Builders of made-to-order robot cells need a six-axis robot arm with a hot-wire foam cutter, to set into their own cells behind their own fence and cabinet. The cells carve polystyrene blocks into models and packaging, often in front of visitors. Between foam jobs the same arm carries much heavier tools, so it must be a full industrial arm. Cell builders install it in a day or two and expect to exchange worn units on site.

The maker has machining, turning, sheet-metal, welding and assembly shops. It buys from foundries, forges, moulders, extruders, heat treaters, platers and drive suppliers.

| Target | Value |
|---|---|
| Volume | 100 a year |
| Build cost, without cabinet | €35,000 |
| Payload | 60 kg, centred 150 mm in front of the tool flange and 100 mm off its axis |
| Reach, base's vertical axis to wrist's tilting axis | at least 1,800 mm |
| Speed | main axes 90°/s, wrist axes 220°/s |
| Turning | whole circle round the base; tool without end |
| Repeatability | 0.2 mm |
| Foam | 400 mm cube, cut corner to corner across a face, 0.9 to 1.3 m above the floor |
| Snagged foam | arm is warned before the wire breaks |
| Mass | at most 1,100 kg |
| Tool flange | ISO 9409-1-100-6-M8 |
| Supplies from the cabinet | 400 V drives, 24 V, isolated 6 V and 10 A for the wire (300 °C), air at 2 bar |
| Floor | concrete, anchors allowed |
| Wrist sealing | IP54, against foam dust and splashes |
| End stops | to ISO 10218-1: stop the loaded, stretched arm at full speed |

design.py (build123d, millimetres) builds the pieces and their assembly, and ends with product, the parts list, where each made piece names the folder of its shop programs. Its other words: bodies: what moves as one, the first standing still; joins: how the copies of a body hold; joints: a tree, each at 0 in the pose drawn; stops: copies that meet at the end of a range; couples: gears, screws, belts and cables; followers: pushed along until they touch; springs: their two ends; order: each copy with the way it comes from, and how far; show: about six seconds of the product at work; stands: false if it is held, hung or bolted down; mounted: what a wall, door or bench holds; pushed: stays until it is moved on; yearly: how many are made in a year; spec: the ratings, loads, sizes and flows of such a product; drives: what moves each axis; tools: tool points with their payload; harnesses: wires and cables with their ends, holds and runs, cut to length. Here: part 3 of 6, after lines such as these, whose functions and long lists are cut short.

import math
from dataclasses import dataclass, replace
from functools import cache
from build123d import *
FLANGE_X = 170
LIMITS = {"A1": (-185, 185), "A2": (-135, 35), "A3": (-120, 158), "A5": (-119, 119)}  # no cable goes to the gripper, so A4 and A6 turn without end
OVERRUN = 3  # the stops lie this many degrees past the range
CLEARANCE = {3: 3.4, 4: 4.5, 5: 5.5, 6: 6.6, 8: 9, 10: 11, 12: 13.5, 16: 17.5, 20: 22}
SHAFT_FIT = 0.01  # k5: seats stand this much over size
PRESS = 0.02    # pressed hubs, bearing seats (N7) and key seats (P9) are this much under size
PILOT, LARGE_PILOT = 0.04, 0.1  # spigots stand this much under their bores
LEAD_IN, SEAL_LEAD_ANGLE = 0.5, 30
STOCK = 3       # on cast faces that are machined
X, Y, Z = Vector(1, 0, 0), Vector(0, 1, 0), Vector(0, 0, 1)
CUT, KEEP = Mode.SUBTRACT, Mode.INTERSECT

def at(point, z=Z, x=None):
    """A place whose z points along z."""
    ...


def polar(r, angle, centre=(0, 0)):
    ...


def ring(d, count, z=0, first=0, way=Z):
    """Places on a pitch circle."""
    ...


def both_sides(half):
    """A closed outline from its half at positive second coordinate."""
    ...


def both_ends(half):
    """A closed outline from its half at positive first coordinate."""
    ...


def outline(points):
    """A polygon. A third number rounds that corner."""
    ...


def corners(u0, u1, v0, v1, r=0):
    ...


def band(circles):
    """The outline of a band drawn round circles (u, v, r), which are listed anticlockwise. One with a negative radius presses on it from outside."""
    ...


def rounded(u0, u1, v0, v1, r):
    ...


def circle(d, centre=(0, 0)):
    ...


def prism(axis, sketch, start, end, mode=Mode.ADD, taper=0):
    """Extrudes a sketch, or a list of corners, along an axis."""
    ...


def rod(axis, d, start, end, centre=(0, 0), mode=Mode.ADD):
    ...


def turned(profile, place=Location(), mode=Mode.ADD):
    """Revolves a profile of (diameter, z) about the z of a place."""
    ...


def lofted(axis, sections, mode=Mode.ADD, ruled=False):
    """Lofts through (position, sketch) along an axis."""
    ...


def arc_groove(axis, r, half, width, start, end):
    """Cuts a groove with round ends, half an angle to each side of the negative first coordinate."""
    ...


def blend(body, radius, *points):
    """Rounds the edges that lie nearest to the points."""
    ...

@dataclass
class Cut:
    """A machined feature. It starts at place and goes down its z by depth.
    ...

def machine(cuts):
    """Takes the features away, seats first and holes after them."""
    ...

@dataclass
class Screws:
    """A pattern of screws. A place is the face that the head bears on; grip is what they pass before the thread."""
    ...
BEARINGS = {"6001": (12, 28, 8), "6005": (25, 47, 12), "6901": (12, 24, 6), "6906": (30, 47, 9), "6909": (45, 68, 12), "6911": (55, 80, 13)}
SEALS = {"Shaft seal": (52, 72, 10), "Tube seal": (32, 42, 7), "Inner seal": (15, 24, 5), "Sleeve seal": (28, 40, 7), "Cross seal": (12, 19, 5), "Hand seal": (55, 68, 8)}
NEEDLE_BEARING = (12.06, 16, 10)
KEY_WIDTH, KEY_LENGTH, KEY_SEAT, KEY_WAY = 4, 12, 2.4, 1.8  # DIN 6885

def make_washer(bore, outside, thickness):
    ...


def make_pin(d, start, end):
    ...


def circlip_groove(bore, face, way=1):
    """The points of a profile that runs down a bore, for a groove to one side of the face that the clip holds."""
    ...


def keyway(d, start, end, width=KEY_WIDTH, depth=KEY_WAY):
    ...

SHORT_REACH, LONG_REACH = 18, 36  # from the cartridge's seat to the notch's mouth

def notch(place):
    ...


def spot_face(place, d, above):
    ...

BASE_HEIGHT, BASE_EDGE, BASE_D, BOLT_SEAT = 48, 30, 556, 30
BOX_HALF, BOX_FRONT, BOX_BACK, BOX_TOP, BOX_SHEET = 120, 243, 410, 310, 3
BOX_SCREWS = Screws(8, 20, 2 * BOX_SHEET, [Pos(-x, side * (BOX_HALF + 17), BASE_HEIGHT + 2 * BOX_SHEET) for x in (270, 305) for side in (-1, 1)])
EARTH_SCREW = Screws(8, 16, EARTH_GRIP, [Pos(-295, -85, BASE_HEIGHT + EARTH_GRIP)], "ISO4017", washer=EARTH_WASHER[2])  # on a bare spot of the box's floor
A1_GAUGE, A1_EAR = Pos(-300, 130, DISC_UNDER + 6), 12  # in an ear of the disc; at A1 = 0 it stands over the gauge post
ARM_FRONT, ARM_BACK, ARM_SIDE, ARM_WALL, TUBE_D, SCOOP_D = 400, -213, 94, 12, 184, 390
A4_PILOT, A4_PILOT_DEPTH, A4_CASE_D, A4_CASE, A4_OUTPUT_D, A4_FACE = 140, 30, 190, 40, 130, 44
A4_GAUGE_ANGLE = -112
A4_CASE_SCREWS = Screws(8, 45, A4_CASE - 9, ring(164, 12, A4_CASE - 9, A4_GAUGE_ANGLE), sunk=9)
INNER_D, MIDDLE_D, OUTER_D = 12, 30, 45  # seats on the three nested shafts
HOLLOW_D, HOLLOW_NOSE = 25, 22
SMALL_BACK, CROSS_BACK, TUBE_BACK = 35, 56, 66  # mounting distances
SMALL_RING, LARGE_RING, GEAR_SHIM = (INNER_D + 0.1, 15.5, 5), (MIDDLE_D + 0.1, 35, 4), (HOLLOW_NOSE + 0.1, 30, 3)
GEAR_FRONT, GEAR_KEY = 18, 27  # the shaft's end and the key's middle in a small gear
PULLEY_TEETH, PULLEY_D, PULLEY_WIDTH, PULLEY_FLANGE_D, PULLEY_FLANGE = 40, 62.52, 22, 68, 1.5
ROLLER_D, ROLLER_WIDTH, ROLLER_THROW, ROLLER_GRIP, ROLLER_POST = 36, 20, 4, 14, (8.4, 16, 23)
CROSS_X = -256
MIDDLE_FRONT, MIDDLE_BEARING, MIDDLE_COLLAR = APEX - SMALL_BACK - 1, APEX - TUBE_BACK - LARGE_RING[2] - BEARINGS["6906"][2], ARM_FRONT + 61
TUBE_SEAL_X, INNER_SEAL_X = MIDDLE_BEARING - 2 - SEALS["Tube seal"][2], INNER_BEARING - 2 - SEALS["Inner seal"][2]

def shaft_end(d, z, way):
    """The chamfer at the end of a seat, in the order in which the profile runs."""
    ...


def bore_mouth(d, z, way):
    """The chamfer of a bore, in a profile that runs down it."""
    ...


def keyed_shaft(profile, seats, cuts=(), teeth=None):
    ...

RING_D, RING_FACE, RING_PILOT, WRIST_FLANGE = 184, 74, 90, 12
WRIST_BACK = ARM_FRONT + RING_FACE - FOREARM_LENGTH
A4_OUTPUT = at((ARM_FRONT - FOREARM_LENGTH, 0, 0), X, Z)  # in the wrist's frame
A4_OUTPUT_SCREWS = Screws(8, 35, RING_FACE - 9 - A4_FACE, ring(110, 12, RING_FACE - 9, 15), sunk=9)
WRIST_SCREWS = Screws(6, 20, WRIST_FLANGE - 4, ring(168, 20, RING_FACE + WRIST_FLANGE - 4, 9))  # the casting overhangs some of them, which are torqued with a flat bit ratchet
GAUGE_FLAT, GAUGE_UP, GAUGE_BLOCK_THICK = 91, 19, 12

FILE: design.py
GAUGE_BLOCK, NOTCH_LUG = (Rot(0, 0, A4_GAUGE_ANGLE) * at((GAUGE_FLAT, 0, z), X, Y) for z in (32, 50))
GAUGE_BLOCK_OUTLINE, NOTCH_LUG_OUTLINE = both_ends([(26, 0), (26, 14, 2), (9, GAUGE_UP + 9, 4)]), both_ends([(13, 0), (13, GAUGE_UP + 6, 2)])
GAUGE_BLOCK_SCREWS = Screws(4, 12, 6, [Pos(x, 0, 6) for x in (-20, 20)], sunk=18)
NOTCH_LUG_SCREWS = Screws(4, 12, 6, [Pos(x, 0, 6) for x in (-8.5, 8.5)], sunk=GAUGE_UP)
A4_GAUGE = at((0, -GAUGE_BLOCK_THICK / 2, GAUGE_UP), -Y)
GAUGE_BLOCK_CUTS, NOTCH_LUG_CUTS = [Cut("tap", A4_GAUGE, 8, GAUGE_BLOCK_THICK), *GAUGE_BLOCK_SCREWS.clear()], [*notch(A4_GAUGE), *NOTCH_LUG_SCREWS.clear()]
RING_BORE = 70
RING_PROFILE = [(RING_BORE, A4_FACE), (A4_OUTPUT_D, A4_FACE), (A4_OUTPUT_D, A4_CASE + 1.5), (A4_OUTPUT_D + 1, A4_CASE + 1), (RING_D - 2, A4_CASE + 1), (RING_D, A4_CASE + 2),
                (RING_D, RING_FACE), *bore_mouth(RING_BORE, RING_FACE, 1)]
# The input housing carries the two short shafts and closes the wrist's oil room. It is screwed to the wrist body, and centres it in the ring
INPUT_BEARING, INPUT_SEAT, FLOATING_SEAT, FLOATING_FLOOR = MIDDLE_BEARING - ARM_FRONT, BEARINGS["6906"][1] - PRESS, BEARINGS["6906"][1], MIDDLE_COLLAR + 1 - ARM_FRONT
FLOATING_CLIP = FLOATING_FLOOR - BEARINGS["6906"][2] - 1.3
INPUT_FLANGE_D, INPUT_BACK, INPUT_FLANGE, INPUT_FACE, INPUT_NOSE = 116, FLOATING_CLIP - 4.5, RING_FACE + 0.5, RING_FACE + 5, INPUT_BEARING + 14
INPUT_PROFILE = [(RING_BORE - 6, INPUT_BACK), (RING_BORE - 0.6, INPUT_BACK + 5), (RING_BORE - 0.6, RING_FACE - 9), (RING_BORE - PILOT, RING_FACE - 8),
                 (RING_BORE - PILOT, INPUT_FLANGE), (INPUT_FLANGE_D, INPUT_FLANGE),
                 (INPUT_FLANGE_D, INPUT_FACE), (RING_PILOT - LARGE_PILOT, INPUT_FACE), (RING_PILOT - LARGE_PILOT, INPUT_FACE + 5), (RING_PILOT - 2, INPUT_FACE + 6), (62, INPUT_FACE + 6), (62, INPUT_NOSE),
                 *bore_mouth(INPUT_SEAT, INPUT_NOSE, 1), *circlip_groove(INPUT_SEAT, INPUT_BEARING + BEARINGS["6906"][2]), (INPUT_SEAT, INPUT_BEARING), (SEALS["Tube seal"][1], INPUT_BEARING),
                 (SEALS["Tube seal"][1], TUBE_SEAL_X - ARM_FRONT), (38, TUBE_SEAL_X - ARM_FRONT), (38, FLOATING_FLOOR), (FLOATING_SEAT, FLOATING_FLOOR),
                 *circlip_groove(FLOATING_SEAT, FLOATING_CLIP, -1), *bore_mouth(FLOATING_SEAT, INPUT_BACK, -1)]
INPUT_SCREWS = Screws(4, 12, INPUT_FACE - INPUT_FLANGE, ring(103, 6, INPUT_FLANGE, 0, -Z), "ISO10642")


def gauge_flat(place, depth):
    return Cut("pocket", place * Pos(0, 0, depth), corners(-40, 40, -8, 8, 7), depth)


def make_a4_case():
    race = A4_OUTPUT_D + 0.06
    with BuildPart() as case:
        turned([(60.06, -A4_PILOT_DEPTH), (A4_PILOT - 2, -A4_PILOT_DEPTH), (A4_PILOT - LARGE_PILOT, 1 - A4_PILOT_DEPTH), (A4_PILOT - LARGE_PILOT, 0), (A4_CASE_D - 2, 0), (A4_CASE_D, 1),
                (A4_CASE_D, A4_CASE - 1), (A4_CASE_D - 2, A4_CASE), (race, A4_CASE), (race, 34.03), (race + 16, 34.03), (race + 16, 5.97), (120.06, 5.97), (120.06, -24), (60.06, -24)])
        machine([*A4_CASE_SCREWS.clear(), gauge_flat(GAUGE_BLOCK, A4_CASE_D / 2 - GAUGE_FLAT), *GAUGE_BLOCK_SCREWS.tapped(GAUGE_BLOCK)])
    return case.part


def make_a4_output():
    """Carrier and discs, between roller bearings that allow a tilting moment of 2000 N m."""
    d = A4_OUTPUT_D - PILOT
    with BuildPart() as output:
        turned([(60.06, -23), (120, -23), (120, 6), (d + 16, 6), (d + 16, 34), (d, 34), (d, A4_FACE - 0.6), (d - 1.2, A4_FACE), (60.06, A4_FACE), (60.06, 18.05), (71, 18.05),
                (71, -10.05), (60.06, -10.05)])
        machine(A4_OUTPUT_SCREWS.tapped())
    return output.part


def make_a4_input():
    """It slides on to the outer tube, whose key is seen through the open keyway."""
    bore = OUTER_D + SHAFT_FIT + PRESS
    with BuildPart() as crank:
        turned([(60, -A4_PILOT_DEPTH), (60, -10), (70, -10), (70, 18), (60, 18), (60, 30), (bore, 30), *bore_mouth(bore, -A4_PILOT_DEPTH, -1)])
        keyway(OUTER_D, -A4_PILOT_DEPTH, 30)
    return crank.part


RING_CUTS = [*A4_OUTPUT_SCREWS.clear(), *WRIST_SCREWS.tapped(), gauge_flat(NOTCH_LUG, RING_D / 2 - GAUGE_FLAT), *NOTCH_LUG_SCREWS.tapped(NOTCH_LUG)]


def gauge_piece(corner_points, cuts):
    with BuildPart() as block:
        prism("y", corner_points, -GAUGE_BLOCK_THICK / 2, GAUGE_BLOCK_THICK / 2)
        machine(cuts)
    return block.part


def make_gauge_block():
    return gauge_piece(GAUGE_BLOCK_OUTLINE, GAUGE_BLOCK_CUTS)


def make_notch_lug():
    return gauge_piece(NOTCH_LUG_OUTLINE, NOTCH_LUG_CUTS)


def make_wrist_ring():
    with BuildPart() as wrist_ring:
        turned(RING_PROFILE)
        machine(RING_CUTS)
    return wrist_ring.part


def make_input_housing():
    with BuildPart() as housing:
        turned(INPUT_PROFILE)
        machine(INPUT_SCREWS.clear())
    return housing.part


# ---------------------------------------------------------------- Gear cartridges, with z from the forearm's axis toward the belt case
CROSS_AXIS, TILT_AXIS = at((CROSS_X, 0, 0), -Y), at((0, 0, 0), -Y)
SLEEVE_D, SLEEVE_PILOT, SLEEVE_START, SLEEVE_STEP, CASE_FLOOR, SLEEVE_END = BEARINGS["6911"][0], 57, 32, 54, 69, 74
A6_BELT, A5_BELT = SLEEVE_END + 2, SLEEVE_END + 3 + PULLEY_WIDTH
CROSS_END, NEAR_END = A5_BELT + PULLEY_WIDTH, -CROSS_BACK - SMALL_RING[2] - BEARINGS["6001"][2]
SLEEVE_SCREWS = Screws(5, 12, SLEEVE_END - CASE_FLOOR, ring(68, 4, SLEEVE_END, 45), "ISO10642")
HOLLOW_END = A6_BELT + PULLEY_WIDTH
SLEEVE_SEAT, SLEEVE_BEARING = BEARINGS["6005"][1] - PRESS / 2, BEARINGS["6005"][2]
SLEEVE_BEARINGS, SLEEVE_SEAL_Z = (SMALL_BACK + GEAR_SHIM[2], SLEEVE_END - SLEEVE_BEARING), 58
# The seals' lands, as diameter, start and end. They are hardened and ground, and no bearing is pressed across them
HOLLOW_LAND = (SEALS["Sleeve seal"][0], SLEEVE_BEARINGS[0] + SLEEVE_BEARING, SLEEVE_BEARINGS[1] - 1)
# The hand's seal is wider than the mitre gear that goes in through it, and stands off the bearing's inner ring. Its land is h11, and passes that ring freely
LAND_UNDERSIZE, HAND_SEAL_GAP = 0.1, 0.5
SLEEVE_LAND = (SEALS["Hand seal"][0] - LAND_UNDERSIZE, SLEEVE_START, SLEEVE_STEP - BEARINGS["6911"][2])
SLEEVE_PROFILE = [(SLEEVE_LAND[0] - 1.4, SLEEVE_START), (SLEEVE_LAND[0], SLEEVE_START + 1.5), SLEEVE_LAND[::2], (SLEEVE_D + SHAFT_FIT, SLEEVE_LAND[2]),
                  (SLEEVE_D + SHAFT_FIT, SLEEVE_STEP), (SLEEVE_PILOT - 0.6, SLEEVE_STEP),
                  (SLEEVE_PILOT - PRESS, SLEEVE_STEP + LEAD_IN), (SLEEVE_PILOT - PRESS, CASE_FLOOR), (81, CASE_FLOOR), (81, SLEEVE_END), *bore_mouth(SLEEVE_SEAT, SLEEVE_END, 1),
                  (SLEEVE_SEAT, SLEEVE_BEARINGS[1]), (36, SLEEVE_BEARINGS[1]), (36, SLEEVE_SEAL_Z), (SEALS["Sleeve seal"][1], SLEEVE_SEAL_Z),
                  *[(d, SLEEVE_BEARINGS[0] + SLEEVE_BEARING) for d in (SEALS["Sleeve seal"][1], SLEEVE_SEAT)], *bore_mouth(SLEEVE_SEAT, SLEEVE_START, -1)]
CROSS_SEAL_FLOOR = HOLLOW_END - SEALS["Cross seal"][2]
NEEDLE_Z = CROSS_SEAL_FLOOR - 1 - NEEDLE_BEARING[2]
HOLLOW_PROFILE = [(14, GEAR_FRONT), *shaft_end(HOLLOW_NOSE, GEAR_FRONT, -1), (HOLLOW_NOSE + SHAFT_FIT, SLEEVE_BEARINGS[0]), *shaft_end(HOLLOW_D, SLEEVE_BEARINGS[0], -1),
                  (HOLLOW_D + SHAFT_FIT, HOLLOW_LAND[1]), HOLLOW_LAND[:2], (HOLLOW_LAND[0], HOLLOW_LAND[2] - 2.5), (HOLLOW_LAND[0] - 2, HOLLOW_LAND[2]), (HOLLOW_D + SHAFT_FIT, HOLLOW_LAND[2]),
                  *shaft_end(HOLLOW_D, HOLLOW_END, 1), *bore_mouth(SEALS["Cross seal"][1], HOLLOW_END, 1),
                  (SEALS["Cross seal"][1], CROSS_SEAL_FLOOR), (NEEDLE_BEARING[1], CROSS_SEAL_FLOOR), (NEEDLE_BEARING[1], NEEDLE_Z), (14, NEEDLE_Z)]
HOLLOW_KEYS = ((HOLLOW_NOSE, GEAR_KEY), (HOLLOW_D, A6_BELT + 8))
CROSS_SHAFT = [(0, NEAR_END), *shaft_end(INNER_D, NEAR_END, -1), *shaft_end(INNER_D, CROSS_END, 1), (0, CROSS_END)]
CROSS_KEYS = (-48, A5_BELT + 11)
CROSS_DRAW_SCREW = Screws(5, 16, 4, [at((0, 0, NEAR_END - 4), -Z)])  # draws the second cross shaft into the input of the A5 reducer
# Each wrist belt is 8 longer than its pulleys need, and a roller takes that up. That of A6 stands nearer the rear pulley, that of A5 nearer the front one
ROLLER = (110, 19.5)
WRIST_BELTS = [CROSS_AXIS * Pos(0, 0, A6_BELT), TILT_AXIS * Pos(0, 0, CROSS_END) * Rot(0, 180, 0)]
ROLLER_SEATS = [CROSS_AXIS * Pos(u - ROLLER_THROW, ROLLER[1], A6_BELT - 1) for u in (ROLLER[0], -CROSS_X - ROLLER[0])]
ROLLER_SCREWS = [Screws(8, length, grip, [seat * Pos(0, 0, grip)]) for length, grip, seat in zip((30, 50), (ROLLER_GRIP, ROLLER_GRIP + ROLLER_POST[2]), ROLLER_SEATS)]

@cache
def make_bearing_sleeve():
    with BuildPart() as sleeve:
        turned(SLEEVE_PROFILE)
        machine(SLEEVE_SCREWS.clear())
    return sleeve.part


@cache
def make_hollow_mitre_shaft():
    return keyed_shaft(HOLLOW_PROFILE, HOLLOW_KEYS)


@cache
def make_cross_shaft():
    return keyed_shaft(CROSS_SHAFT, [(INNER_D, z) for z in CROSS_KEYS], CROSS_DRAW_SCREW.tapped())


def make_small_setting_ring():
    return make_washer(*SMALL_RING)


def make_large_setting_ring():
    return make_washer(*LARGE_RING)


# ---------------------------------------------------------------- Wrist body
WRIST_SIDE, FORK_INNER, FORK_OUTER, FORK_R, FORK_ROOT = 78, 100, 128, 68, -150
CASE_INNER, CASE_RIM, CASE_R, CASE_WALL, COVER_OUTER = 61, 114, 55, 12, 129
# Sections of the trunk: x, half width, half height, corner
WRIST_ROWS = [(WRIST_BACK + 6, 76, 76, 75), (-314, 76, 75, 70), (-280, 76, 71, 52), (-215, 76, 67, 32), (FORK_ROOT, 74, 60, 24)]
FORK_PLAN = [(-200, 50), (-200, 72), (-160, 80, 40), (-92, FORK_OUTER, 40), (FORK_R + 2, FORK_OUTER), (FORK_R + 2, FORK_INNER + 2), (-100, FORK_INNER + 2, 24), (-144, 50, 20), (FORK_ROOT, 10), (-170, 10)]
TYPE_PAD = at((-218, -6, 68.5), (0.06, 0, 1))
STOP_ARC = LIMITS["A5"][1] + OVERRUN
# A notch in the trunk's lower edge clears the gauge of A6 when the hand tilts down to its stop
GAUGE_NOTCH, GAUGE_NOTCH_SECTION = Rot(0, STOP_ARC, 0) * at((105, 0, -105), X, Y), both_ends([(14, 0, 4), (20, 20)])
CAP_SEAT = at((CROSS_X, WRIST_SIDE, 0), Y)
CAP_PILOT, CAP_D = 80, 100
CAP_BEARING = -NEAR_END - WRIST_SIDE
CAP_SCREWS = Screws(4, 12, 4, ring(90, 4, 4, 0), "ISO10642")
CAP_BORE, CAP_INSIDE = BEARINGS["6001"][1] - PRESS, CAP_BEARING - 12
CAP_PROFILE = [(0, CAP_BEARING + 2), (22, CAP_BEARING + 2), (22, CAP_BEARING), (CAP_BORE, CAP_BEARING), *circlip_groove(CAP_BORE, CAP_BEARING - BEARINGS["6001"][2], -1),
               *bore_mouth(CAP_BORE, CAP_INSIDE, -1), (CAP_PILOT - 2, CAP_INSIDE), (CAP_PILOT - PILOT, CAP_INSIDE + 1), (CAP_PILOT - PILOT, 0), (CAP_D, 0), (CAP_D, 4), (74, 4), (72, 7), (0, 7)]
A5_SEAT_Y, A5_CASE_D, A5_CASE, A5_PILOT, A5_OUTPUT_D = 52, 160, 38, 112, 96
A5_SEAT = at((0, A5_SEAT_Y, 0), Y)
A5_FACE, FORK_FLOOR = FORK_INNER - A5_SEAT_Y, 17
A5_CASE_SCREWS = Screws(5, 50, A5_CASE, ring(146, 24, A5_CASE, 7.5))
A5_OUTPUT_SCREWS = Screws(8, 30, FORK_FLOOR, [p for first in (-25, 0, 25) for p in ring(76, 3, A5_FACE + FORK_FLOOR, first)] + ring(40, 3, A5_FACE + FORK_FLOOR))
CENTRE_PIN_D, CENTRE_PIN_LENGTH, CENTRE_PIN_IN = 16, 32, 12  # centres the reducer's output in the fork, and is pulled by its thread
COVER_SCREWS = Screws(4, 20, 10, [at((x + u, -CASE_RIM - 10, v), -Y) for x, angles in ((0, (-90, -30, 30, 90)), (CROSS_X / 2, (-90, 90)), (CROSS_X, (90, 150, 210, 270)))
                                 for u, v in (polar(CASE_R - 6.5, a) for a in angles)], sunk=5)
STOP_PIN_R, STOP_PIN_D, STOP_PIN_LENGTH, STOP_BOSS, STOP_RIB = 55, 16, 50, 98, 4
STOP_PIN = at((-STOP_PIN_R, -STOP_BOSS, 0), -Y)  # in a boss between the belts' spans
PIN_PRESS = 0.03  # P7: the through holes of stop pin and centre pin are reamed this much under size, and grip them when the wrist is warm
# The first plug opens on the dry belts, to look at them and at the seals; the others fill, vent and drain the oil of the mitre gears
WRIST_PLUGS = [at((-268, -92, CASE_R - 3)), at((-222, -36, 65)), at((FORK_ROOT, -10, 36), X)]
A5_GAUGE_Y, A6_SEAT_X = -81, 104
A5_MARK = at((A6_SEAT_X - LONG_REACH, A5_GAUGE_Y, 0), X)


def belt_case_outline(inset=0):
    return band([(CROSS_X, 0, CASE_R - inset), (0, 0, CASE_R - inset)])


def wrist_room():
    """The room of the first two mitre pairs"""
    with BuildPart() as room:
        turned([(0, WRIST_BACK - 9), (RING_PILOT - 2 * STOCK, WRIST_BACK - 9), (RING_PILOT - 2 * STOCK, WRIST_BACK + 14), (120, WRIST_BACK + 30, 10), (114, CROSS_X),
                (98, FORK_ROOT - 14, 6), (0, FORK_ROOT - 14)], at((0, 0, 0), X))
        rod("y", CAP_PILOT - 2 * STOCK, 0, WRIST_SIDE + 9, (CROSS_X, 0))
        rod("y", SLEEVE_PILOT - 2 * STOCK, -CASE_RIM, 0, (CROSS_X, 0))
    return room.part


def wrist_casting():
    with BuildPart() as fork:
        prism("z", FORK_PLAN, -80, 80)
        prism("y", band([(-190, 0, 54), (0, 0, FORK_R)]), 0, 140, KEEP)
    with BuildPart() as wrist:
        lofted("x", [(x, rounded(-w, w, -h, h, r)) for x, w, h, r in WRIST_ROWS])
        rod("x", RING_D, WRIST_BACK - STOCK, WRIST_BACK + WRIST_FLANGE - 4)
        add(fork.part)
        prism("y", belt_case_outline(), -CASE_RIM - STOCK, -CASE_INNER)
        prism("z", [(CROSS_X, -CASE_INNER - 4), (-85, -CASE_INNER - 4), (-138, -46, 20), (FORK_ROOT - 2, -26), (CROSS_X, -26)], 3 - CASE_R, CASE_R - 3)
        rod("y", 84, -CASE_INNER - 2, 5 - CASE_INNER)
        rod("y", A5_OUTPUT_D - 4, FORK_INNER - 2, FORK_INNER + 4)
        prism("y", rounded(CROSS_X - 52, -182, -52, 52, 40), 40, WRIST_SIDE + 2)
        prism("y", belt_case_outline(CASE_WALL), -CASE_RIM - 9, -CASE_FLOOR - STOCK, CUT)
        prism("y", rounded(-STOP_PIN_R - 15, -STOP_PIN_R + 13, -18, 13, 12), -STOP_BOSS, -CASE_FLOOR)
        for seat in ROLLER_SEATS:
            turned([(0, -8), (22, -8), (20, STOCK - 1), (0, STOCK - 1)], seat)
        turned([(0, -17), (23, -17), (15, 0), (0, 0)], A5_MARK)
        rod("y", SLEEVE_PILOT - 2 * STOCK, -CASE_RIM, 0, mode=CUT)
        add(wrist_room(), mode=CUT)
        extrude(GAUGE_NOTCH * outline(GAUGE_NOTCH_SECTION), 50, dir=Plane(GAUGE_NOTCH).z_dir, mode=CUT)
        blend(wrist, 4, *[(-203, -69, side * CASE_R) for side in (-1, 1)])
        blend(wrist, 3, (FORK_R, FORK_INNER + 2, 0))
        blend(wrist, 4, (CASE_R, -CASE_INNER, 0))
        # Pad of the type plate, and the rib that the stop pin comes out of
        extrude(TYPE_PAD * outline(corners(-38, 38, -11, 11, 2)), 5, dir=-Plane(TYPE_PAD).z_dir)
        prism("y", band([(-STOP_PIN_R, 0, 14), (-44, 0, 14)]), -CASE_INNER - 2, STOP_RIB - CASE_INNER)
    return wrist.part


FORK_FACE = Cut("pocket", Pos(0, FORK_INNER - 11, A5_OUTPUT_D / 2 - 1), corners(-62, 62, -11, 11, 10.5), A5_OUTPUT_D - 2)
WRIST_CUTS = [Cut("seat", at((WRIST_BACK - STOCK, 0, 0), -X), RING_D + 10, STOCK, cored=RING_PILOT - 10),
              Cut("seat", at((WRIST_BACK, 0, 0), -X), INPUT_FLANGE_D + 1, INPUT_FACE - RING_FACE, cored=RING_PILOT - 10),
              Cut("bore", A4_OUTPUT * at((0, 0, INPUT_FACE), -Z), RING_PILOT, 7, cored=RING_PILOT - 10), *INPUT_SCREWS.tapped(A4_OUTPUT),
              *[Cut("drill", p * at((0, 0, -WRIST_SCREWS.grip), -Z), CLEARANCE[6], WRIST_SCREWS.grip) for p in WRIST_SCREWS.within(A4_OUTPUT)],
              Cut("pocket", TILT_AXIS * Pos(0, 0, CASE_RIM + STOCK), corners(CROSS_X - CASE_R - 4, CASE_R + 4, -CASE_R - 4, CASE_R + 4, 40), STOCK),
              *[c for axis, deep in ((CROSS_AXIS, 22), (TILT_AXIS, 14)) for c in
                (Cut("seat", axis * Pos(0, 0, CASE_FLOOR + STOCK), 83, STOCK, cored=47), Cut("bore", axis * Pos(0, 0, CASE_FLOOR), SLEEVE_PILOT, deep, cored=47))],
              *COVER_SCREWS.tapped(), Cut("ream", STOP_PIN, STOP_PIN_D - PIN_PRESS, STOP_BOSS - CASE_INNER + STOP_RIB),
              *[c for seat, screw in zip(ROLLER_SEATS, ROLLER_SCREWS) for c in (spot_face(seat, 22, STOCK), *screw.tapped())],
              Cut("seat", CAP_SEAT * Pos(0, 0, 2), CAP_D + 1, 2, cored=CAP_PILOT - 10), Cut("bore", CAP_SEAT, CAP_PILOT, 38, cored=CAP_PILOT - 10), *CAP_SCREWS.tapped(CAP_SEAT),
              Cut("seat", at((0, FORK_OUTER, 0), Y), 106, FORK_OUTER - FORK_INNER - FORK_FLOOR), *A5_OUTPUT_SCREWS.clear(A5_SEAT, FORK_FLOOR + 2), FORK_FACE,
              Cut("ream", A5_SEAT * Pos(0, 0, A5_FACE + FORK_FLOOR), CENTRE_PIN_D - PIN_PRESS, FORK_FLOOR + 2),
              *[c for p, deep in zip(WRIST_PLUGS, (14, 34)) for c in (spot_face(p, 20, 5), Cut("tap", p, 12, deep))]]
WRIST_DEEP_HOLES = [Cut("tap", WRIST_PLUGS[2], 12, 16), *SLEEVE_SCREWS.tapped(CROSS_AXIS), *SLEEVE_SCREWS.tapped(TILT_AXIS, 13), *notch(A5_MARK)]


def make_wrist_body():
    with BuildPart() as wrist:
        add(wrist_casting())
        machine(WRIST_CUTS + WRIST_DEEP_HOLES)
    return wrist.part


def cover_room():
    with BuildPart() as room:
        lofted("y", [(STOCK - CASE_RIM, belt_case_outline(CASE_WALL)), (5.5 - COVER_OUTER, belt_case_outline(CASE_WALL + 3))], ruled=True)
        fillet(room.faces().sort_by(Axis.Y)[0].edges(), 3)
    return room.part


def cover_casting():
    with BuildPart() as cover:
        lofted("y", [(STOCK - CASE_RIM, belt_case_outline()), (-COVER_OUTER, belt_case_outline(0.6))], ruled=True)
        fillet(cover.faces().sort_by(Axis.Y)[0].edges(), 5)
        add(cover_room(), mode=CUT)
    return cover.part


COVER_CUTS = [Cut("pocket", at((0, STOCK - CASE_RIM, 0), Y), corners(CROSS_X - CASE_R - 4, CASE_R + 4, -CASE_R - 4, CASE_R + 4, 40), STOCK), *COVER_SCREWS.clear()]


def make_belt_cover():
    """Like the wrist's other flanges and the plug box's lid, it is bedded in liquid gasket, which is not drawn"""
    with BuildPart() as cover:
        add(cover_casting())
        machine(COVER_CUTS)
    return cover.part


def make_bearing_cap():
    with BuildPart() as cap:
        turned(CAP_PROFILE)
        machine(CAP_SCREWS.clear())
    return cap.part


# ---------------------------------------------------------------- Axis 5 reducer and tilting housing
BARREL_D, BARREL_FAR, NECK_D, A6_PILOT, A6_CASE, A6_OUTPUT_D, A6_FACE = 164, -54, 140, 100, 13, 96, 36
A6_SEAT = at((A6_SEAT_X, 0, 0), X, Z)
A6_CASE_SCREWS = Screws(5, 25, A6_CASE, ring(127, 16, A6_CASE, 11.25))
A5_GAUGE, A5_EAR = at((A6_SEAT_X, A5_GAUGE_Y, 0), X), 14  # in an ear on the far side, facing the notch on the belt case's nose
# A bar under the neck holds the cartridge of A6 over a notch in the tool flange's rim
GAUGE_BAR, GAUGE_BAR_OUTLINE, A6_GAUGE = at((93, 0, -NECK_D / 2 - 1), -Z), corners(-12, 48, -10, 10, 4), Pos(38, 0, 12)
GAUGE_BAR_SCREWS = Screws(4, 20, A6_GAUGE.position.Z, [Pos(x, 0, A6_GAUGE.position.Z) for x in (-6, 6)], "ISO10642")
GAUGE_BAR_CUTS = [*GAUGE_BAR_SCREWS.clear(), Cut("tap", A6_GAUGE, 8, GAUGE_BAR_SCREWS.grip)]
HAND_LUG = at((94, 86, 0), Y)  # takes a clip for a tool's lead
HAND_PLUGS = [Rot(0, angle, 0) * at((BARREL_D / 2 - 2, 0, 0), X) for angle in (90, 180)]  # fill and drain the oil of the last mitre pair


def make_a5_case():
    race = A5_OUTPUT_D + 0.06
    with BuildPart() as case:
        turned([(race, -7), (28.06, -7), (28.06, -12), (A5_PILOT - 2, -12), (A5_PILOT - LARGE_PILOT, -11), (A5_PILOT - LARGE_PILOT, 0), (A5_CASE_D - 2, 0), (A5_CASE_D, 1), (A5_CASE_D, A5_CASE), (132, A5_CASE),
                (130, A5_CASE + 6), (race, A5_CASE + 6), (race, 30.03), (race + 20, 30.03), (race + 20, 7.97), (race, 7.97)])
        machine(A5_CASE_SCREWS.clear())
    return case.part


def make_a5_output():
    d, pin = A5_OUTPUT_D, CENTRE_PIN_D + PILOT
    with BuildPart() as output:
        turned([(28.06, -6), (d, -6), (d, 8), (d + 20, 8), (d + 20, 30), (d, 30), (d, A5_FACE - 1), (d - 2, A5_FACE), *bore_mouth(pin, A5_FACE, 1),
                (pin, A5_FACE - CENTRE_PIN_IN), (11, A5_FACE - CENTRE_PIN_IN), (11, 22), (28.06, 22), (28.06, 16.05), (35, 16.05), (35, 3.95), (28.06, 3.95)])
        machine(A5_OUTPUT_SCREWS.tapped())
    return output.part


def make_a5_input():
    bore, floor = INNER_D + PRESS + SHAFT_FIT, -NEAR_END - A5_SEAT_Y
    with BuildPart() as crank:
        turned([(28, -12), (28, 4), (34, 4), (34, 16), (28, 16), *[(d, floor + CROSS_DRAW_SCREW.grip) for d in (28, CLEARANCE[5])], (CLEARANCE[5], floor), (bore, floor),
                *bore_mouth(bore, -12, -1)])
        keyway(INNER_D, -12, floor - 4)
    return crank.part


def make_centre_pin():
    with BuildPart() as pin:
        add(make_pin(CENTRE_PIN_D + SHAFT_FIT, 0, CENTRE_PIN_LENGTH))
        machine([Cut("tap", Pos(0, 0, CENTRE_PIN_LENGTH), 8, 16, blind=True)])
    return pin.part


def tilting_room():
    with BuildPart() as room:
        turned([(0, 0), (62, 0), (62, 38), (100, 58, 10), (104, 78, 3), (A6_PILOT - 2 * STOCK, 82), (A6_PILOT - 2 * STOCK, A6_SEAT_X + 9), (0, A6_SEAT_X + 9)], at((0, 0, 0), X))
        for sides in ((A5_SEAT_Y - 19, 60), (-60, BARREL_FAR + 10)):
            prism("x", corners(*sides, -60, 60), 40, 83, CUT)
        turned([(0, BARREL_FAR - 9), (62, BARREL_FAR - 9), (62, -30), (122, -29, 12), (122, 26, 8), (A5_PILOT - 2 * STOCK, 34), (A5_PILOT - 2 * STOCK, A5_SEAT_Y + 9), (0, A5_SEAT_Y + 9)], at((0, 0, 0), Y, -X))
    return room.part


def tilting_casting():
    with BuildPart() as housing:
        turned([(0, 0), (NECK_D - 16, 0), (NECK_D - 6, 70), (NECK_D, 84), (NECK_D, A6_SEAT_X + STOCK), (0, A6_SEAT_X + STOCK)], at((0, 0, 0), X, -Z))
        extrude(GAUGE_BAR * Pos(0, 0, STOCK - 1) * outline(corners(-11, 11, -16, 16, 4)), 14, dir=Z)
        extrude(HAND_LUG * outline(corners(-10, 10, -16, 16, 4)), 26, dir=-Y)
        rod("y", BARREL_D - 2, A5_SEAT_Y + STOCK, 100, mode=CUT)
        # The neck is cast 4 clear of the belt case, wherever it tilts
        rod("y", 172, -100, BARREL_FAR - STOCK, mode=CUT)
        for side in (-1, 1):
            prism("y", Rot(0, 0, side * STOP_ARC) * belt_case_outline(-4), -100, BARREL_FAR - STOCK, CUT)
        prism("x", band([(A5_GAUGE_Y, 0, 11), (-58, 0, 16)]), A6_SEAT_X - A5_EAR, A6_SEAT_X + STOCK)
        turned([(0, BARREL_FAR - STOCK), (132, BARREL_FAR - STOCK), (BARREL_D, -30, 25), (BARREL_D, A5_SEAT_Y + STOCK), (0, A5_SEAT_Y + STOCK)], at((0, 0, 0), Y, -X))
        prism("x", corners(-48, -18, -14, 14, 5), -88, -50)
        add(tilting_room(), mode=CUT)
    return housing.part


STOP_GROOVE = ("y", STOP_PIN_R, STOP_ARC, STOP_PIN_D + 1, BARREL_FAR, BARREL_FAR + 8)
HAND_BEARING_Z = -BARREL_FAR - BEARINGS["6911"][2]
TILTING_CUTS = [Cut("seat", A5_SEAT * Pos(0, 0, STOCK), BARREL_D + 1, STOCK, cored=A5_PILOT - 10, above=18), Cut("bore", A5_SEAT, A5_PILOT, 14, cored=A5_PILOT - 10), *A5_CASE_SCREWS.tapped(A5_SEAT),
                Cut("seat", TILT_AXIS * Pos(0, 0, STOCK - BARREL_FAR), 142, STOCK, cored=58, above=1), Cut("bore", TILT_AXIS * Pos(0, 0, -BARREL_FAR), BEARINGS["6911"][1] - PRESS, BEARINGS["6911"][2], cored=58),
                Cut("bore", TILT_AXIS * Pos(0, 0, HAND_BEARING_Z), SEALS["Hand seal"][1], SEALS["Hand seal"][2] + HAND_SEAL_GAP, cored=58),
                Cut("seat", A6_SEAT * Pos(0, 0, STOCK), NECK_D + 10, STOCK, cored=A6_PILOT - 10), Cut("bore", A6_SEAT, A6_PILOT, 20, cored=A6_PILOT - 10), *A6_CASE_SCREWS.tapped(A6_SEAT),
                spot_face(A5_GAUGE, 32, STOCK), Cut("tap", A5_GAUGE, 8, A5_EAR), Cut("pocket", GAUGE_BAR * Pos(0, 0, STOCK), corners(-18, 18, -22, 22, 9), STOCK), *GAUGE_BAR_SCREWS.tapped(GAUGE_BAR),
                *[Cut("tap", HAND_LUG * Pos(0, v, 0), 5, 10, blind=True) for v in (-8, 8)], *[c for p in HAND_PLUGS for c in (spot_face(p, 20, 4), Cut("tap", p, 12, 21))]]


def make_tilting_housing():
    with BuildPart() as housing:
        add(tilting_casting())
        machine(TILTING_CUTS)
        arc_groove(*STOP_GROOVE)
    return housing.part


def make_gauge_bar():
    with BuildPart() as bar:
        prism("z", GAUGE_BAR_OUTLINE, 0, GAUGE_BAR_SCREWS.grip)
        machine(GAUGE_BAR_CUTS)
    return bar.part


# ---------------------------------------------------------------- Axis 6 reducer and tool flange (ISO 9409-1-100-6-M8)
A6_OUTPUT = Pos(0, 0, A6_SEAT_X - FLANGE_X)  # in the tool's frame
FLANGE_SEAT = A6_SEAT_X + A6_FACE - FLANGE_X
FLANGE_SCREWS = Screws(6, 30, -FLANGE_SEAT - 10, ring(80, 12, -10, 15), sunk=10)
FLANGE_PROFILE = [(0, FLANGE_SEAT), (A6_OUTPUT_D, FLANGE_SEAT), (A6_OUTPUT_D, FLANGE_SEAT - 4), (A6_OUTPUT_D + 2, FLANGE_SEAT - 5), (118, FLANGE_SEAT - 5), (118, -45), (128, -45), (130, -44),
                  (130, -33), (125, -30.5), (125, -1), (123, 0), (64, 0), (63, -LEAD_IN), (63, -6), (0, -6)]
ADAPTER_FLANGE = 17
ADAPTER_SCREWS = Screws(8, 20, 8, ring(100, 6, 8, 30), sunk=28)
FLANGE_PIN = Pos(50, 0, 0)
FLANGE_CUTS = [*FLANGE_SCREWS.clear(), *ADAPTER_SCREWS.tapped(), Cut("ream", FLANGE_PIN, 8, 10, blind=True)]
A6_MARK = at((-65, 0, (GAUGE_BAR * A6_GAUGE).position.X - FLANGE_X), -X)


def make_tool_flange():
    with BuildPart() as flange:
        turned(FLANGE_PROFILE)
        machine(FLANGE_CUTS + notch(A6_MARK))
    return flange.part


def make_a6_case():
    race = A6_OUTPUT_D + 0.06
    with BuildPart() as case:
        turned([(20.06, -19), (A6_PILOT - 2, -19), (A6_PILOT - LARGE_PILOT, -18), (A6_PILOT - LARGE_PILOT, 0), (NECK_D - 2, 0), (NECK_D, 1), (NECK_D, A6_CASE), (116, A6_CASE), (116, 29),
                (race, 29), (race, 22.03), (race + 10, 22.03), (race + 10, 5.97), (86, 5.97), (86, -11), (20.06, -11)])
        machine(A6_CASE_SCREWS.clear())
    return case.part


A6_OUTPUT_HOLES = FLANGE_SCREWS.tapped(A6_OUTPUT.inverse())
# Through the output's open centre an anvil backs the input while its mitre gear is pressed on. The tool flange closes it, bedded in liquid gasket
A6_OUTPUT_BORE = 16


def make_a6_output():
    d = A6_OUTPUT_D - PILOT
    with BuildPart() as output:
        turned([(31, -10), (85, -10), (85, 6), (d + 10, 6), (d + 10, 22), (d, 22), (d, A6_FACE - 0.6), (d - 1.2, A6_FACE), (A6_OUTPUT_BORE, A6_FACE), (A6_OUTPUT_BORE, 20),
                (20.06, 20), (20.06, 10.05), (31, 10.05)])
        machine(A6_OUTPUT_HOLES)
    return output.part


def make_a6_input():
    end, shoulder = 16 - A6_SEAT_X, SMALL_BACK - A6_SEAT_X
    with BuildPart() as crank:
        turned([(0, end), *shaft_end(INNER_D, end, -1), (INNER_D + SHAFT_FIT, shoulder), (20, shoulder), (20, -10.95), (30, -10.95), (30, 10), (20, 10), (20, 19), (0, 19)])
        prism("x", corners(-KEY_WIDTH / 2, KEY_WIDTH / 2, end + 3, end + 3 + KEY_LENGTH, 1.9), 0, INNER_D / 2 + KEY_WIDTH - KEY_SEAT)
    return crank.part


# ---------------------------------------------------------------- Needle gripper, in the tool's frame
STEM_D, STEM_START, STEM_END, ADAPTER_END, HEAD_START, HEAD_RIM, FOAM_Z, HEAD_D, BOSS_D, BOSS_HEIGHT = 24, 50, 182, 102, 158, 226, 238, 124, 50, 10
ADAPTER_PROFILE = [(0, -5), (62, -5), (63 - PILOT, -4.5), (63 - PILOT, 0), (122, 0), (124, 1), (124, ADAPTER_FLANGE - 2), (120, ADAPTER_FLANGE), (100, ADAPTER_FLANGE), (30, ADAPTER_END),
                   (STEM_D + 1, ADAPTER_END), (STEM_D, ADAPTER_END - LEAD_IN), (STEM_D, STEM_START), (0, STEM_START)]
STEM_PROFILE = [(0, STEM_START), (STEM_D - 2, STEM_START), (STEM_D - PILOT, STEM_START + 1), (STEM_D - PILOT, STEM_END - 1), (STEM_D - 2, STEM_END), (0, STEM_END)]
HEAD_PROFILE = [(0, STEM_END), (STEM_D, STEM_END), (STEM_D, HEAD_START + LEAD_IN), (STEM_D + 1, HEAD_START), (32, HEAD_START), (40, HEAD_START + 16), (HEAD_D, HEAD_RIM), (HEAD_D, FOAM_Z - 1),
                (HEAD_D - 2, FOAM_Z), (BOSS_D, FOAM_Z), (BOSS_D - 4, FOAM_Z + BOSS_HEIGHT), (0, FOAM_Z + BOSS_HEIGHT)]
ADAPTER_STEM_SCREWS = Screws(5, 10, 4, [Rot(0, 0, a) * at((STEM_D / 2 + 4, 0, 68), X) for a in (-45, 135)], sunk=18)
HEAD_STEM_SCREWS = Screws(5, 10, 3, [Rot(0, 0, -30) * at((STEM_D / 2 + 3, 0, 170), X)], sunk=7)
ADAPTER_CUTS = [*ADAPTER_SCREWS.clear(), Cut("drill", FLANGE_PIN * Rot(180, 0, 0), 8.2, 10, blind=True), *ADAPTER_STEM_SCREWS.clear(depth=6)]
STEM_CUTS = [Cut("tap", ADAPTER_STEM_SCREWS.places[0] * Pos(0, 0, -4), 5, STEM_D), *HEAD_STEM_SCREWS.tapped()]
NEEDLE_SLANT, NEEDLE_D, NEEDLE_LENGTH, NEEDLE_HALF, NEEDLE_SIDE = 50, 4, 190, 21, 6
HANDLE_HALF, HANDLE_HEIGHT, HANDLE_THICK, HANDLE_BAR = 28, 42, 18, 8
# A slider's z points the way it is pulled, its x down the cone; the sideways step lets the needles pass each other
SLIDERS = [Rot(0, 0, turn) * Pos(39, NEEDLE_SIDE, 200) * Rot(0, 180 - NEEDLE_SLANT, 0) * Rot(0, 0, 180) for turn in (0, 90, 180, 270)]
SLIDER_NUMBERS = range(1, len(SLIDERS) + 1)
NEEDLE_PROFILE = [(0, -NEEDLE_LENGTH + HANDLE_BAR), (0.6, -NEEDLE_LENGTH + HANDLE_BAR), (NEEDLE_D, -NEEDLE_LENGTH + HANDLE_BAR + 8), (NEEDLE_D, HANDLE_BAR), (0, HANDLE_BAR)]
HANDLE_OUTLINE = [(-HANDLE_HALF, 0, 3), (HANDLE_HALF, 0, 3), (HANDLE_HALF - 2, HANDLE_HEIGHT, 13), (2 - HANDLE_HALF, HANDLE_HEIGHT, 13)]
HANDLE_CUTS = [Cut("pocket", at((0, -HANDLE_THICK / 2, 0), -Y), corners(-18, 18, HANDLE_BAR, HANDLE_HEIGHT - 7, 7), HANDLE_THICK),
               *[Cut("drill", at((x, 0, 0), -Z), NEEDLE_D + 0.1, HANDLE_BAR, blind=True) for x in (-NEEDLE_HALF, NEEDLE_HALF)], Cut("drill", at((0, 0, 0), -Z), 5.1, HANDLE_BAR)]
GRIP_BUSH = (4.6, 10, 8)  # rubber; it holds the slider's middle pin
HEAD_CUTS = [*[c for s in SLIDERS for c in (Cut("pocket", s * Pos(0, 0, 6), corners(-HANDLE_HALF - 3, HANDLE_HALF + 3, -11, 11, 4), 6), Cut("seat", s, GRIP_BUSH[1], GRIP_BUSH[2] + 1),
                                            Cut("drill", s * Pos(-NEEDLE_HALF, 0, 0), NEEDLE_D + 0.2, 40), Cut("drill", s * Pos(NEEDLE_HALF, 0, 0), NEEDLE_D + 0.2, 30),
                                            Cut("drill", s * at((-NEEDLE_HALF, 0, -92), -Z), 6, 54, blind=True), Cut("drill", s * at((NEEDLE_HALF, 0, -56), -Z), 6, 28, blind=True))],
             *HEAD_STEM_SCREWS.clear(depth=5)]


def make_gripper_adapter():
    with BuildPart() as adapter:
        turned(ADAPTER_PROFILE)
        machine(ADAPTER_CUTS)
    return adapter.part


def make_gripper_stem():
    with BuildPart() as stem:
        turned(STEM_PROFILE)
        machine(STEM_CUTS)
    return stem.part


def make_gripper_head():
    with BuildPart() as head:
        turned(HEAD_PROFILE, Rot(0, 0, 60))
        machine(HEAD_CUTS)
    return head.part


@cache
def make_handle():
    with BuildPart() as handle:
        prism("y", HANDLE_OUTLINE, -HANDLE_THICK / 2, HANDLE_THICK / 2)
        machine(HANDLE_CUTS)
    return handle.part


@cache
def make_needle():
    with BuildPart() as needle:
        turned(NEEDLE_PROFILE)
    return needle.part


# The block as the wire has cut it. Each row: depth and distance from the axis of its left, near and right edge
FOAM_TURN, FOAM_NEAR = -14, 190
FOAM_ROWS = [(0, 235, 0, -30, 0, 265), (34, 198, 32, -51, 8, 266), (47, 220, 63, -73, 52, 267), (71, 207, 87, -54, 98, 199), (76, 242, 121, -41, 138, 269), (122, 203, 140, -38, 186, 216),
             (128, 235, 176, -80, 199, 239), (179, 218, 198, -82, 227, 214), (191, 178, 209, -68, 243, 239), (222, 194, 252, -74, 266, 203), (231, 156, 270, -87, 279, 228),
             (269, 222, 303, -90, 309, 213), (310, 222, 317, -54, 319, 194), (349, 215, 333, -59, 342, 195), (395, 117, 395, 49, 395, 166)]


def make_foam_block():
    """Bought as a cube with a pocket for the head's boss, and drawn as cut and pierced"""
    levels = []
    for k, (z_left, left, z_near, aside, z_right, right) in enumerate(FOAM_ROWS):
        near = FOAM_NEAR - (40 if k % 2 or not k else 0)
        levels.append(Wire.make_polygon([(0, left, FOAM_Z + z_left), (near, -aside, FOAM_Z + z_near), (-40, -right, FOAM_Z + z_right), (-near - 30, aside, FOAM_Z + z_near)]))
    with BuildPart() as foam:
        add(Rot(0, 0, FOAM_TURN) * Solid.make_loft(levels, ruled=True))
        turned([(0, FOAM_Z), (BOSS_D, FOAM_Z), (BOSS_D - 4, FOAM_Z + BOSS_HEIGHT), (0, FOAM_Z + BOSS_HEIGHT)], mode=CUT)
        for s in SLIDERS:
            for x in (-NEEDLE_HALF, NEEDLE_HALF):
                turned(NEEDLE_PROFILE, s * Pos(x, 0, 0), CUT)
    return foam.part


# ---------------------------------------------------------------- Connection box and plug box, in the base's frame
BEND_R = BOX_SHEET
BOX_FLOOR_Z, BOX_FOOT, BOX_FOOT_X, BOX_RELIEF, LID_FLANGE = BASE_HEIGHT + BOX_SHEET, 32, (-320, -255), 4, 30
PLUG_BOX_X, PLUG_BOX_Y, PLUG_BOX_Z, PLUG_BOX_WALL, PLUG_LID = (-405, -343), (BOX_HALF, 200), (135, 285), 8, 4
PLUG_BOX_MIDDLE = (sum(PLUG_BOX_Y) / 2, sum(PLUG_BOX_Z) / 2)
POST_THICK, POST_TOP, ROD_D, ROD_STUD = 20, 395, 24, (10, -3, -16)
POST_OUTLINE = [(-266, 276, 3), (-266, POST_TOP, 3), (-312, POST_TOP), (-312, 385), (-282, 335, 6), (-282, 320, 6), (-312, 308, 3), (-312, 276, 3)]
NOTCH_ROD, ROD_LENGTH = Pos(A1_GAUGE.position.X, A1_GAUGE.position.Y, POST_TOP), A1_GAUGE.position.Z - LONG_REACH - POST_TOP
ROD_PROFILE = [(0, ROD_STUD[2]), (8, ROD_STUD[2]), (ROD_STUD[0], ROD_STUD[2] + 1), ROD_STUD[:2], (7.8, ROD_STUD[1]), (7.8, 0), (ROD_D + 4, 0), (ROD_D + 4, 12), (ROD_D, 14), (ROD_D, ROD_LENGTH - 6),
               (ROD_D - 4, ROD_LENGTH - 6), (ROD_D - 4, ROD_LENGTH - 3), (ROD_D - 10, ROD_LENGTH), (0, ROD_LENGTH)]
ROD_CUTS = notch(Pos(0, 0, ROD_LENGTH))
BOX_FLOOR_OUTLINE = both_sides([(-BOX_FRONT, BOX_HALF + BOX_FOOT, 3), (BOX_FOOT_X[0], BOX_HALF + BOX_FOOT, 3), (BOX_FOOT_X[0], BOX_HALF, 3), (-BOX_BACK, BOX_HALF, 6)])
LID_HALF, LID_X, LID_SCREW_Z = BOX_HALF - BOX_SHEET - 0.1, (2 * BOX_SHEET - BOX_BACK, -BOX_FRONT - 4), BOX_TOP - 19
POST_SCREWS = Screws(6, 30, POST_THICK + BOX_SHEET, [at((x, BOX_HALF + POST_THICK, LID_SCREW_Z), Y) for x in (-277, -301)])
LID_SCREWS = Screws(6, 12, BOX_SHEET, [at((x, side * BOX_HALF, LID_SCREW_Z), Y * side) for x, side in ((-277, -1), (-385, -1), (-328, 1))], "ISO7380")
LID_NOTCH = (-312, LID_SCREW_Z + 7)  # clears the gauge post's nuts, so that the lid comes off and the post stays set
LID_TONGUE = (BOX_SHEET + 0.1 - BOX_BACK, LID_HALF - BEND_R - BOX_SHEET)  # reaches back to the box's wall
CLINCH_HOLE = 8.7
CLINCH_NUTS = [p * at((0, 0, -depth), -Z) for s, depth in ((POST_SCREWS, POST_SCREWS.grip), (LID_SCREWS, BOX_HALF - LID_HALF + BOX_SHEET)) for p in s.places]
PLUG_BOX_WASHER = (6.4, 11, 0.7)
PLUG_BOX_SCREWS = Screws(6, 10, BOX_SHEET + PLUG_BOX_WASHER[2], [at((-372, BOX_HALF - BOX_SHEET - PLUG_BOX_WASHER[2], z), -Y) for z in (165, 235)], "ISO7380", washer=PLUG_BOX_WASHER[2])
PLUG_LID_SCREWS = Screws(4, 12, PLUG_LID, [at((PLUG_BOX_X[1] + PLUG_LID, PLUG_BOX_MIDDLE[0] + u, PLUG_BOX_MIDDLE[1] + v), X) for u in (-33, 33) for v in (-68, 68)], "ISO10642")
MOTOR_SOCKET = at((PLUG_BOX_X[0], PLUG_BOX_MIDDLE[0], PLUG_BOX_MIDDLE[1] + 8), -X, Z)  # heavy-duty, size 16 B
SOCKET_SCREWS = Screws(4, 10, 4, [Pos(u, v, 4) for u in (-51.5, 51.5) for v in (-16, 16)])

PLUG_PEG, GLAND_D, GLAND_FLANGE, GLAND_HEIGHT = (30, 36), 40, 4, 26
GLANDS = [Pos(-373, PLUG_BOX_MIDDLE[0], PLUG_BOX_Z[1]), Pos(-360, -79, BOX_TOP)]
GLAND_SCREWS = Screws(4, 10, GLAND_FLANGE, [Pos(u, v, GLAND_FLANGE) for u in (-22, 22) for v in (-27, 27)])
# In the plug box the braids of the six motor cables are folded back and clamped together in the bare saddle under the gland
SCREEN_D, SCREEN_WEB, SCREEN_CLAMP_HEIGHT = 31, 12, 20
SCREEN_SEAT = at((GLANDS[0].position.X, PLUG_BOX_MIDDLE[0], 267), X, Y)
SCREEN_SCREWS = Screws(4, 30, SCREEN_CLAMP_HEIGHT, [Pos(u, 0, SCREEN_CLAMP_HEIGHT) for u in (-22, 22)])
SCREEN_CLAMP_OUTLINE = (outline(both_ends([(28, 0), (28, SCREEN_CLAMP_HEIGHT, 2)])) - circle(SCREEN_D)).face()
DATA_SOCKET = at((-BOX_BACK, 20, 132), -X)
BOARD_SIZE, BOARD_THICK, BOARD_STANDOFF = (150, 90), 1.6, 10
BOARD = at((BOX_SHEET + BOARD_STANDOFF - BOX_BACK, 25, 195), X, Y)
BOARD_HOLES = [(u * (BOARD_SIZE[0] / 2 - 5), v * (BOARD_SIZE[1] / 2 - 5)) for u in (-1, 0, 1) for v in (-1, 1)]
BOARD_SCREWS = Screws(3, 6, BOARD_THICK, [Pos(u, v, BOARD_THICK) for u, v in BOARD_HOLES])
STANDOFF_SCREWS = Screws(3, 6, BOX_SHEET, [at((u, v, -BOARD_STANDOFF - BOX_SHEET), -Z) for u, v in BOARD_HOLES])
# A hood on a gasket shuts board and data socket in. The resolver cables are plugged in through its window, which a split metal entry then closes round their bared braids.
# Serrated washers bond the hood to the box, and the box to the earthed plug box
HOOD, HOOD_GASKET, HOOD_DEPTH, HOOD_ROOF = BOARD * Pos(0, 0, -BOARD_STANDOFF), 1, 44, 5
HOOD_OUTLINE, HOOD_ROOM = corners(-87, 87, -89, 56, 6), corners(-79, 79, -81, 48, 9)
RESOLVER_PITCH, RESOLVER_ROW, RESOLVER_CABLE_D = 22, 26, 5.2
RESOLVER_PLUGS = [(3.5 - axis) * RESOLVER_PITCH for axis in range(1, 7)]
HOOD_WASHER = (4.3, 8, 0.5)
HOOD_SCREWS = Screws(4, 12, HOOD_WASHER[2] + BOX_SHEET + HOOD_GASKET, [at((u, v, -BOX_SHEET - HOOD_WASHER[2]), -Z) for u in (-81.5, 81.5) for v in (-83.5, 50.5)], "ISO7380", washer=HOOD_WASHER[2])
ENTRIES, ENTRY_THICK = [Pos(0, RESOLVER_ROW, HOOD_DEPTH) * Rot(0, 0, turn) for turn in (180, 0)], 8
ENTRY_SCREWS = Screws(4, 12, ENTRY_THICK, [Pos(u, 26, ENTRY_THICK) for u in (-60, 60)])
HOOD_CUTS = [Cut("pocket", at((0, 0, HOOD_GASKET), -Z), [(u, -v, r) for u, v, r in HOOD_ROOM], HOOD_DEPTH - HOOD_ROOF - HOOD_GASKET), *HOOD_SCREWS.tapped(),
             Cut("pocket", ENTRIES[1], corners(-77, 77, -21, 21, 9), HOOD_ROOF), *ENTRY_SCREWS.tapped(ENTRIES[0], HOOD_ROOF), *ENTRY_SCREWS.tapped(ENTRIES[1])]
# The plug box is earthed from the socket's own earth contact, on a bare spot of its floor
BOX_EARTH, BOX_EARTH_WASHER = at((PLUG_BOX_X[0], PLUG_BOX_MIDDLE[0], 152), -X), (5.3, 10, 0.6)
BOX_EARTH_SCREW = Screws(5, 6, BOX_EARTH_WASHER[2], [BOX_EARTH * at((0, 0, -6 - BOX_EARTH_WASHER[2]), -Z)], washer=BOX_EARTH_WASHER[2])
BOND_SCREW = Screws(8, 16, BOX_SHEET, [at((-278, BOX_HALF, 82), Y)], "ISO7380")  # on a bare spot, for the cell's bonding lead
BOX_SLOT_X, BOX_SLOT_Z, BOX_SLOT_WIDTH = -283, (231, 270), 5
CLINCH_CUTS = [Cut("drill", p, CLINCH_HOLE, BOX_SHEET) for p in CLINCH_NUTS]
BOX_FLOOR_CUTS = BOX_SCREWS.clear() + EARTH_SCREW.clear()
BOX_CUTS = [*BOX_SCREWS.clear(), *CLINCH_CUTS[:2], *LID_SCREWS.clear(), *PLUG_BOX_SCREWS.clear(), *STANDOFF_SCREWS.clear(BOARD),
            *HOOD_SCREWS.clear(HOOD, BOX_SHEET), Cut("drill", DATA_SOCKET, 20.4, BOX_SHEET), *BOND_SCREW.clear(), Cut("drill", Pos(0, 0, 48) * BOND_SCREW.places[0], 6, BOX_SHEET)]
LID_CUTS = [*CLINCH_CUTS[2:], Cut("drill", GLANDS[1], GLAND_D + 0.5, BOX_SHEET)]
LID_THREADS = GLAND_SCREWS.tapped(GLANDS[1], BOX_SHEET)
DATA_NETS = ["+24V", "GND", "RS485_A", "RS485_B"]


def resolver_nets(axis):
    """Four twisted pairs: exciter, sine, cosine and the winding's PT1000."""
    return ["EXC_P", "EXC_N", *[f"{wave}{axis}_{side}" for wave in ("SIN", "COS") for side in "PN"], f"TEMP{axis}", "GND"]
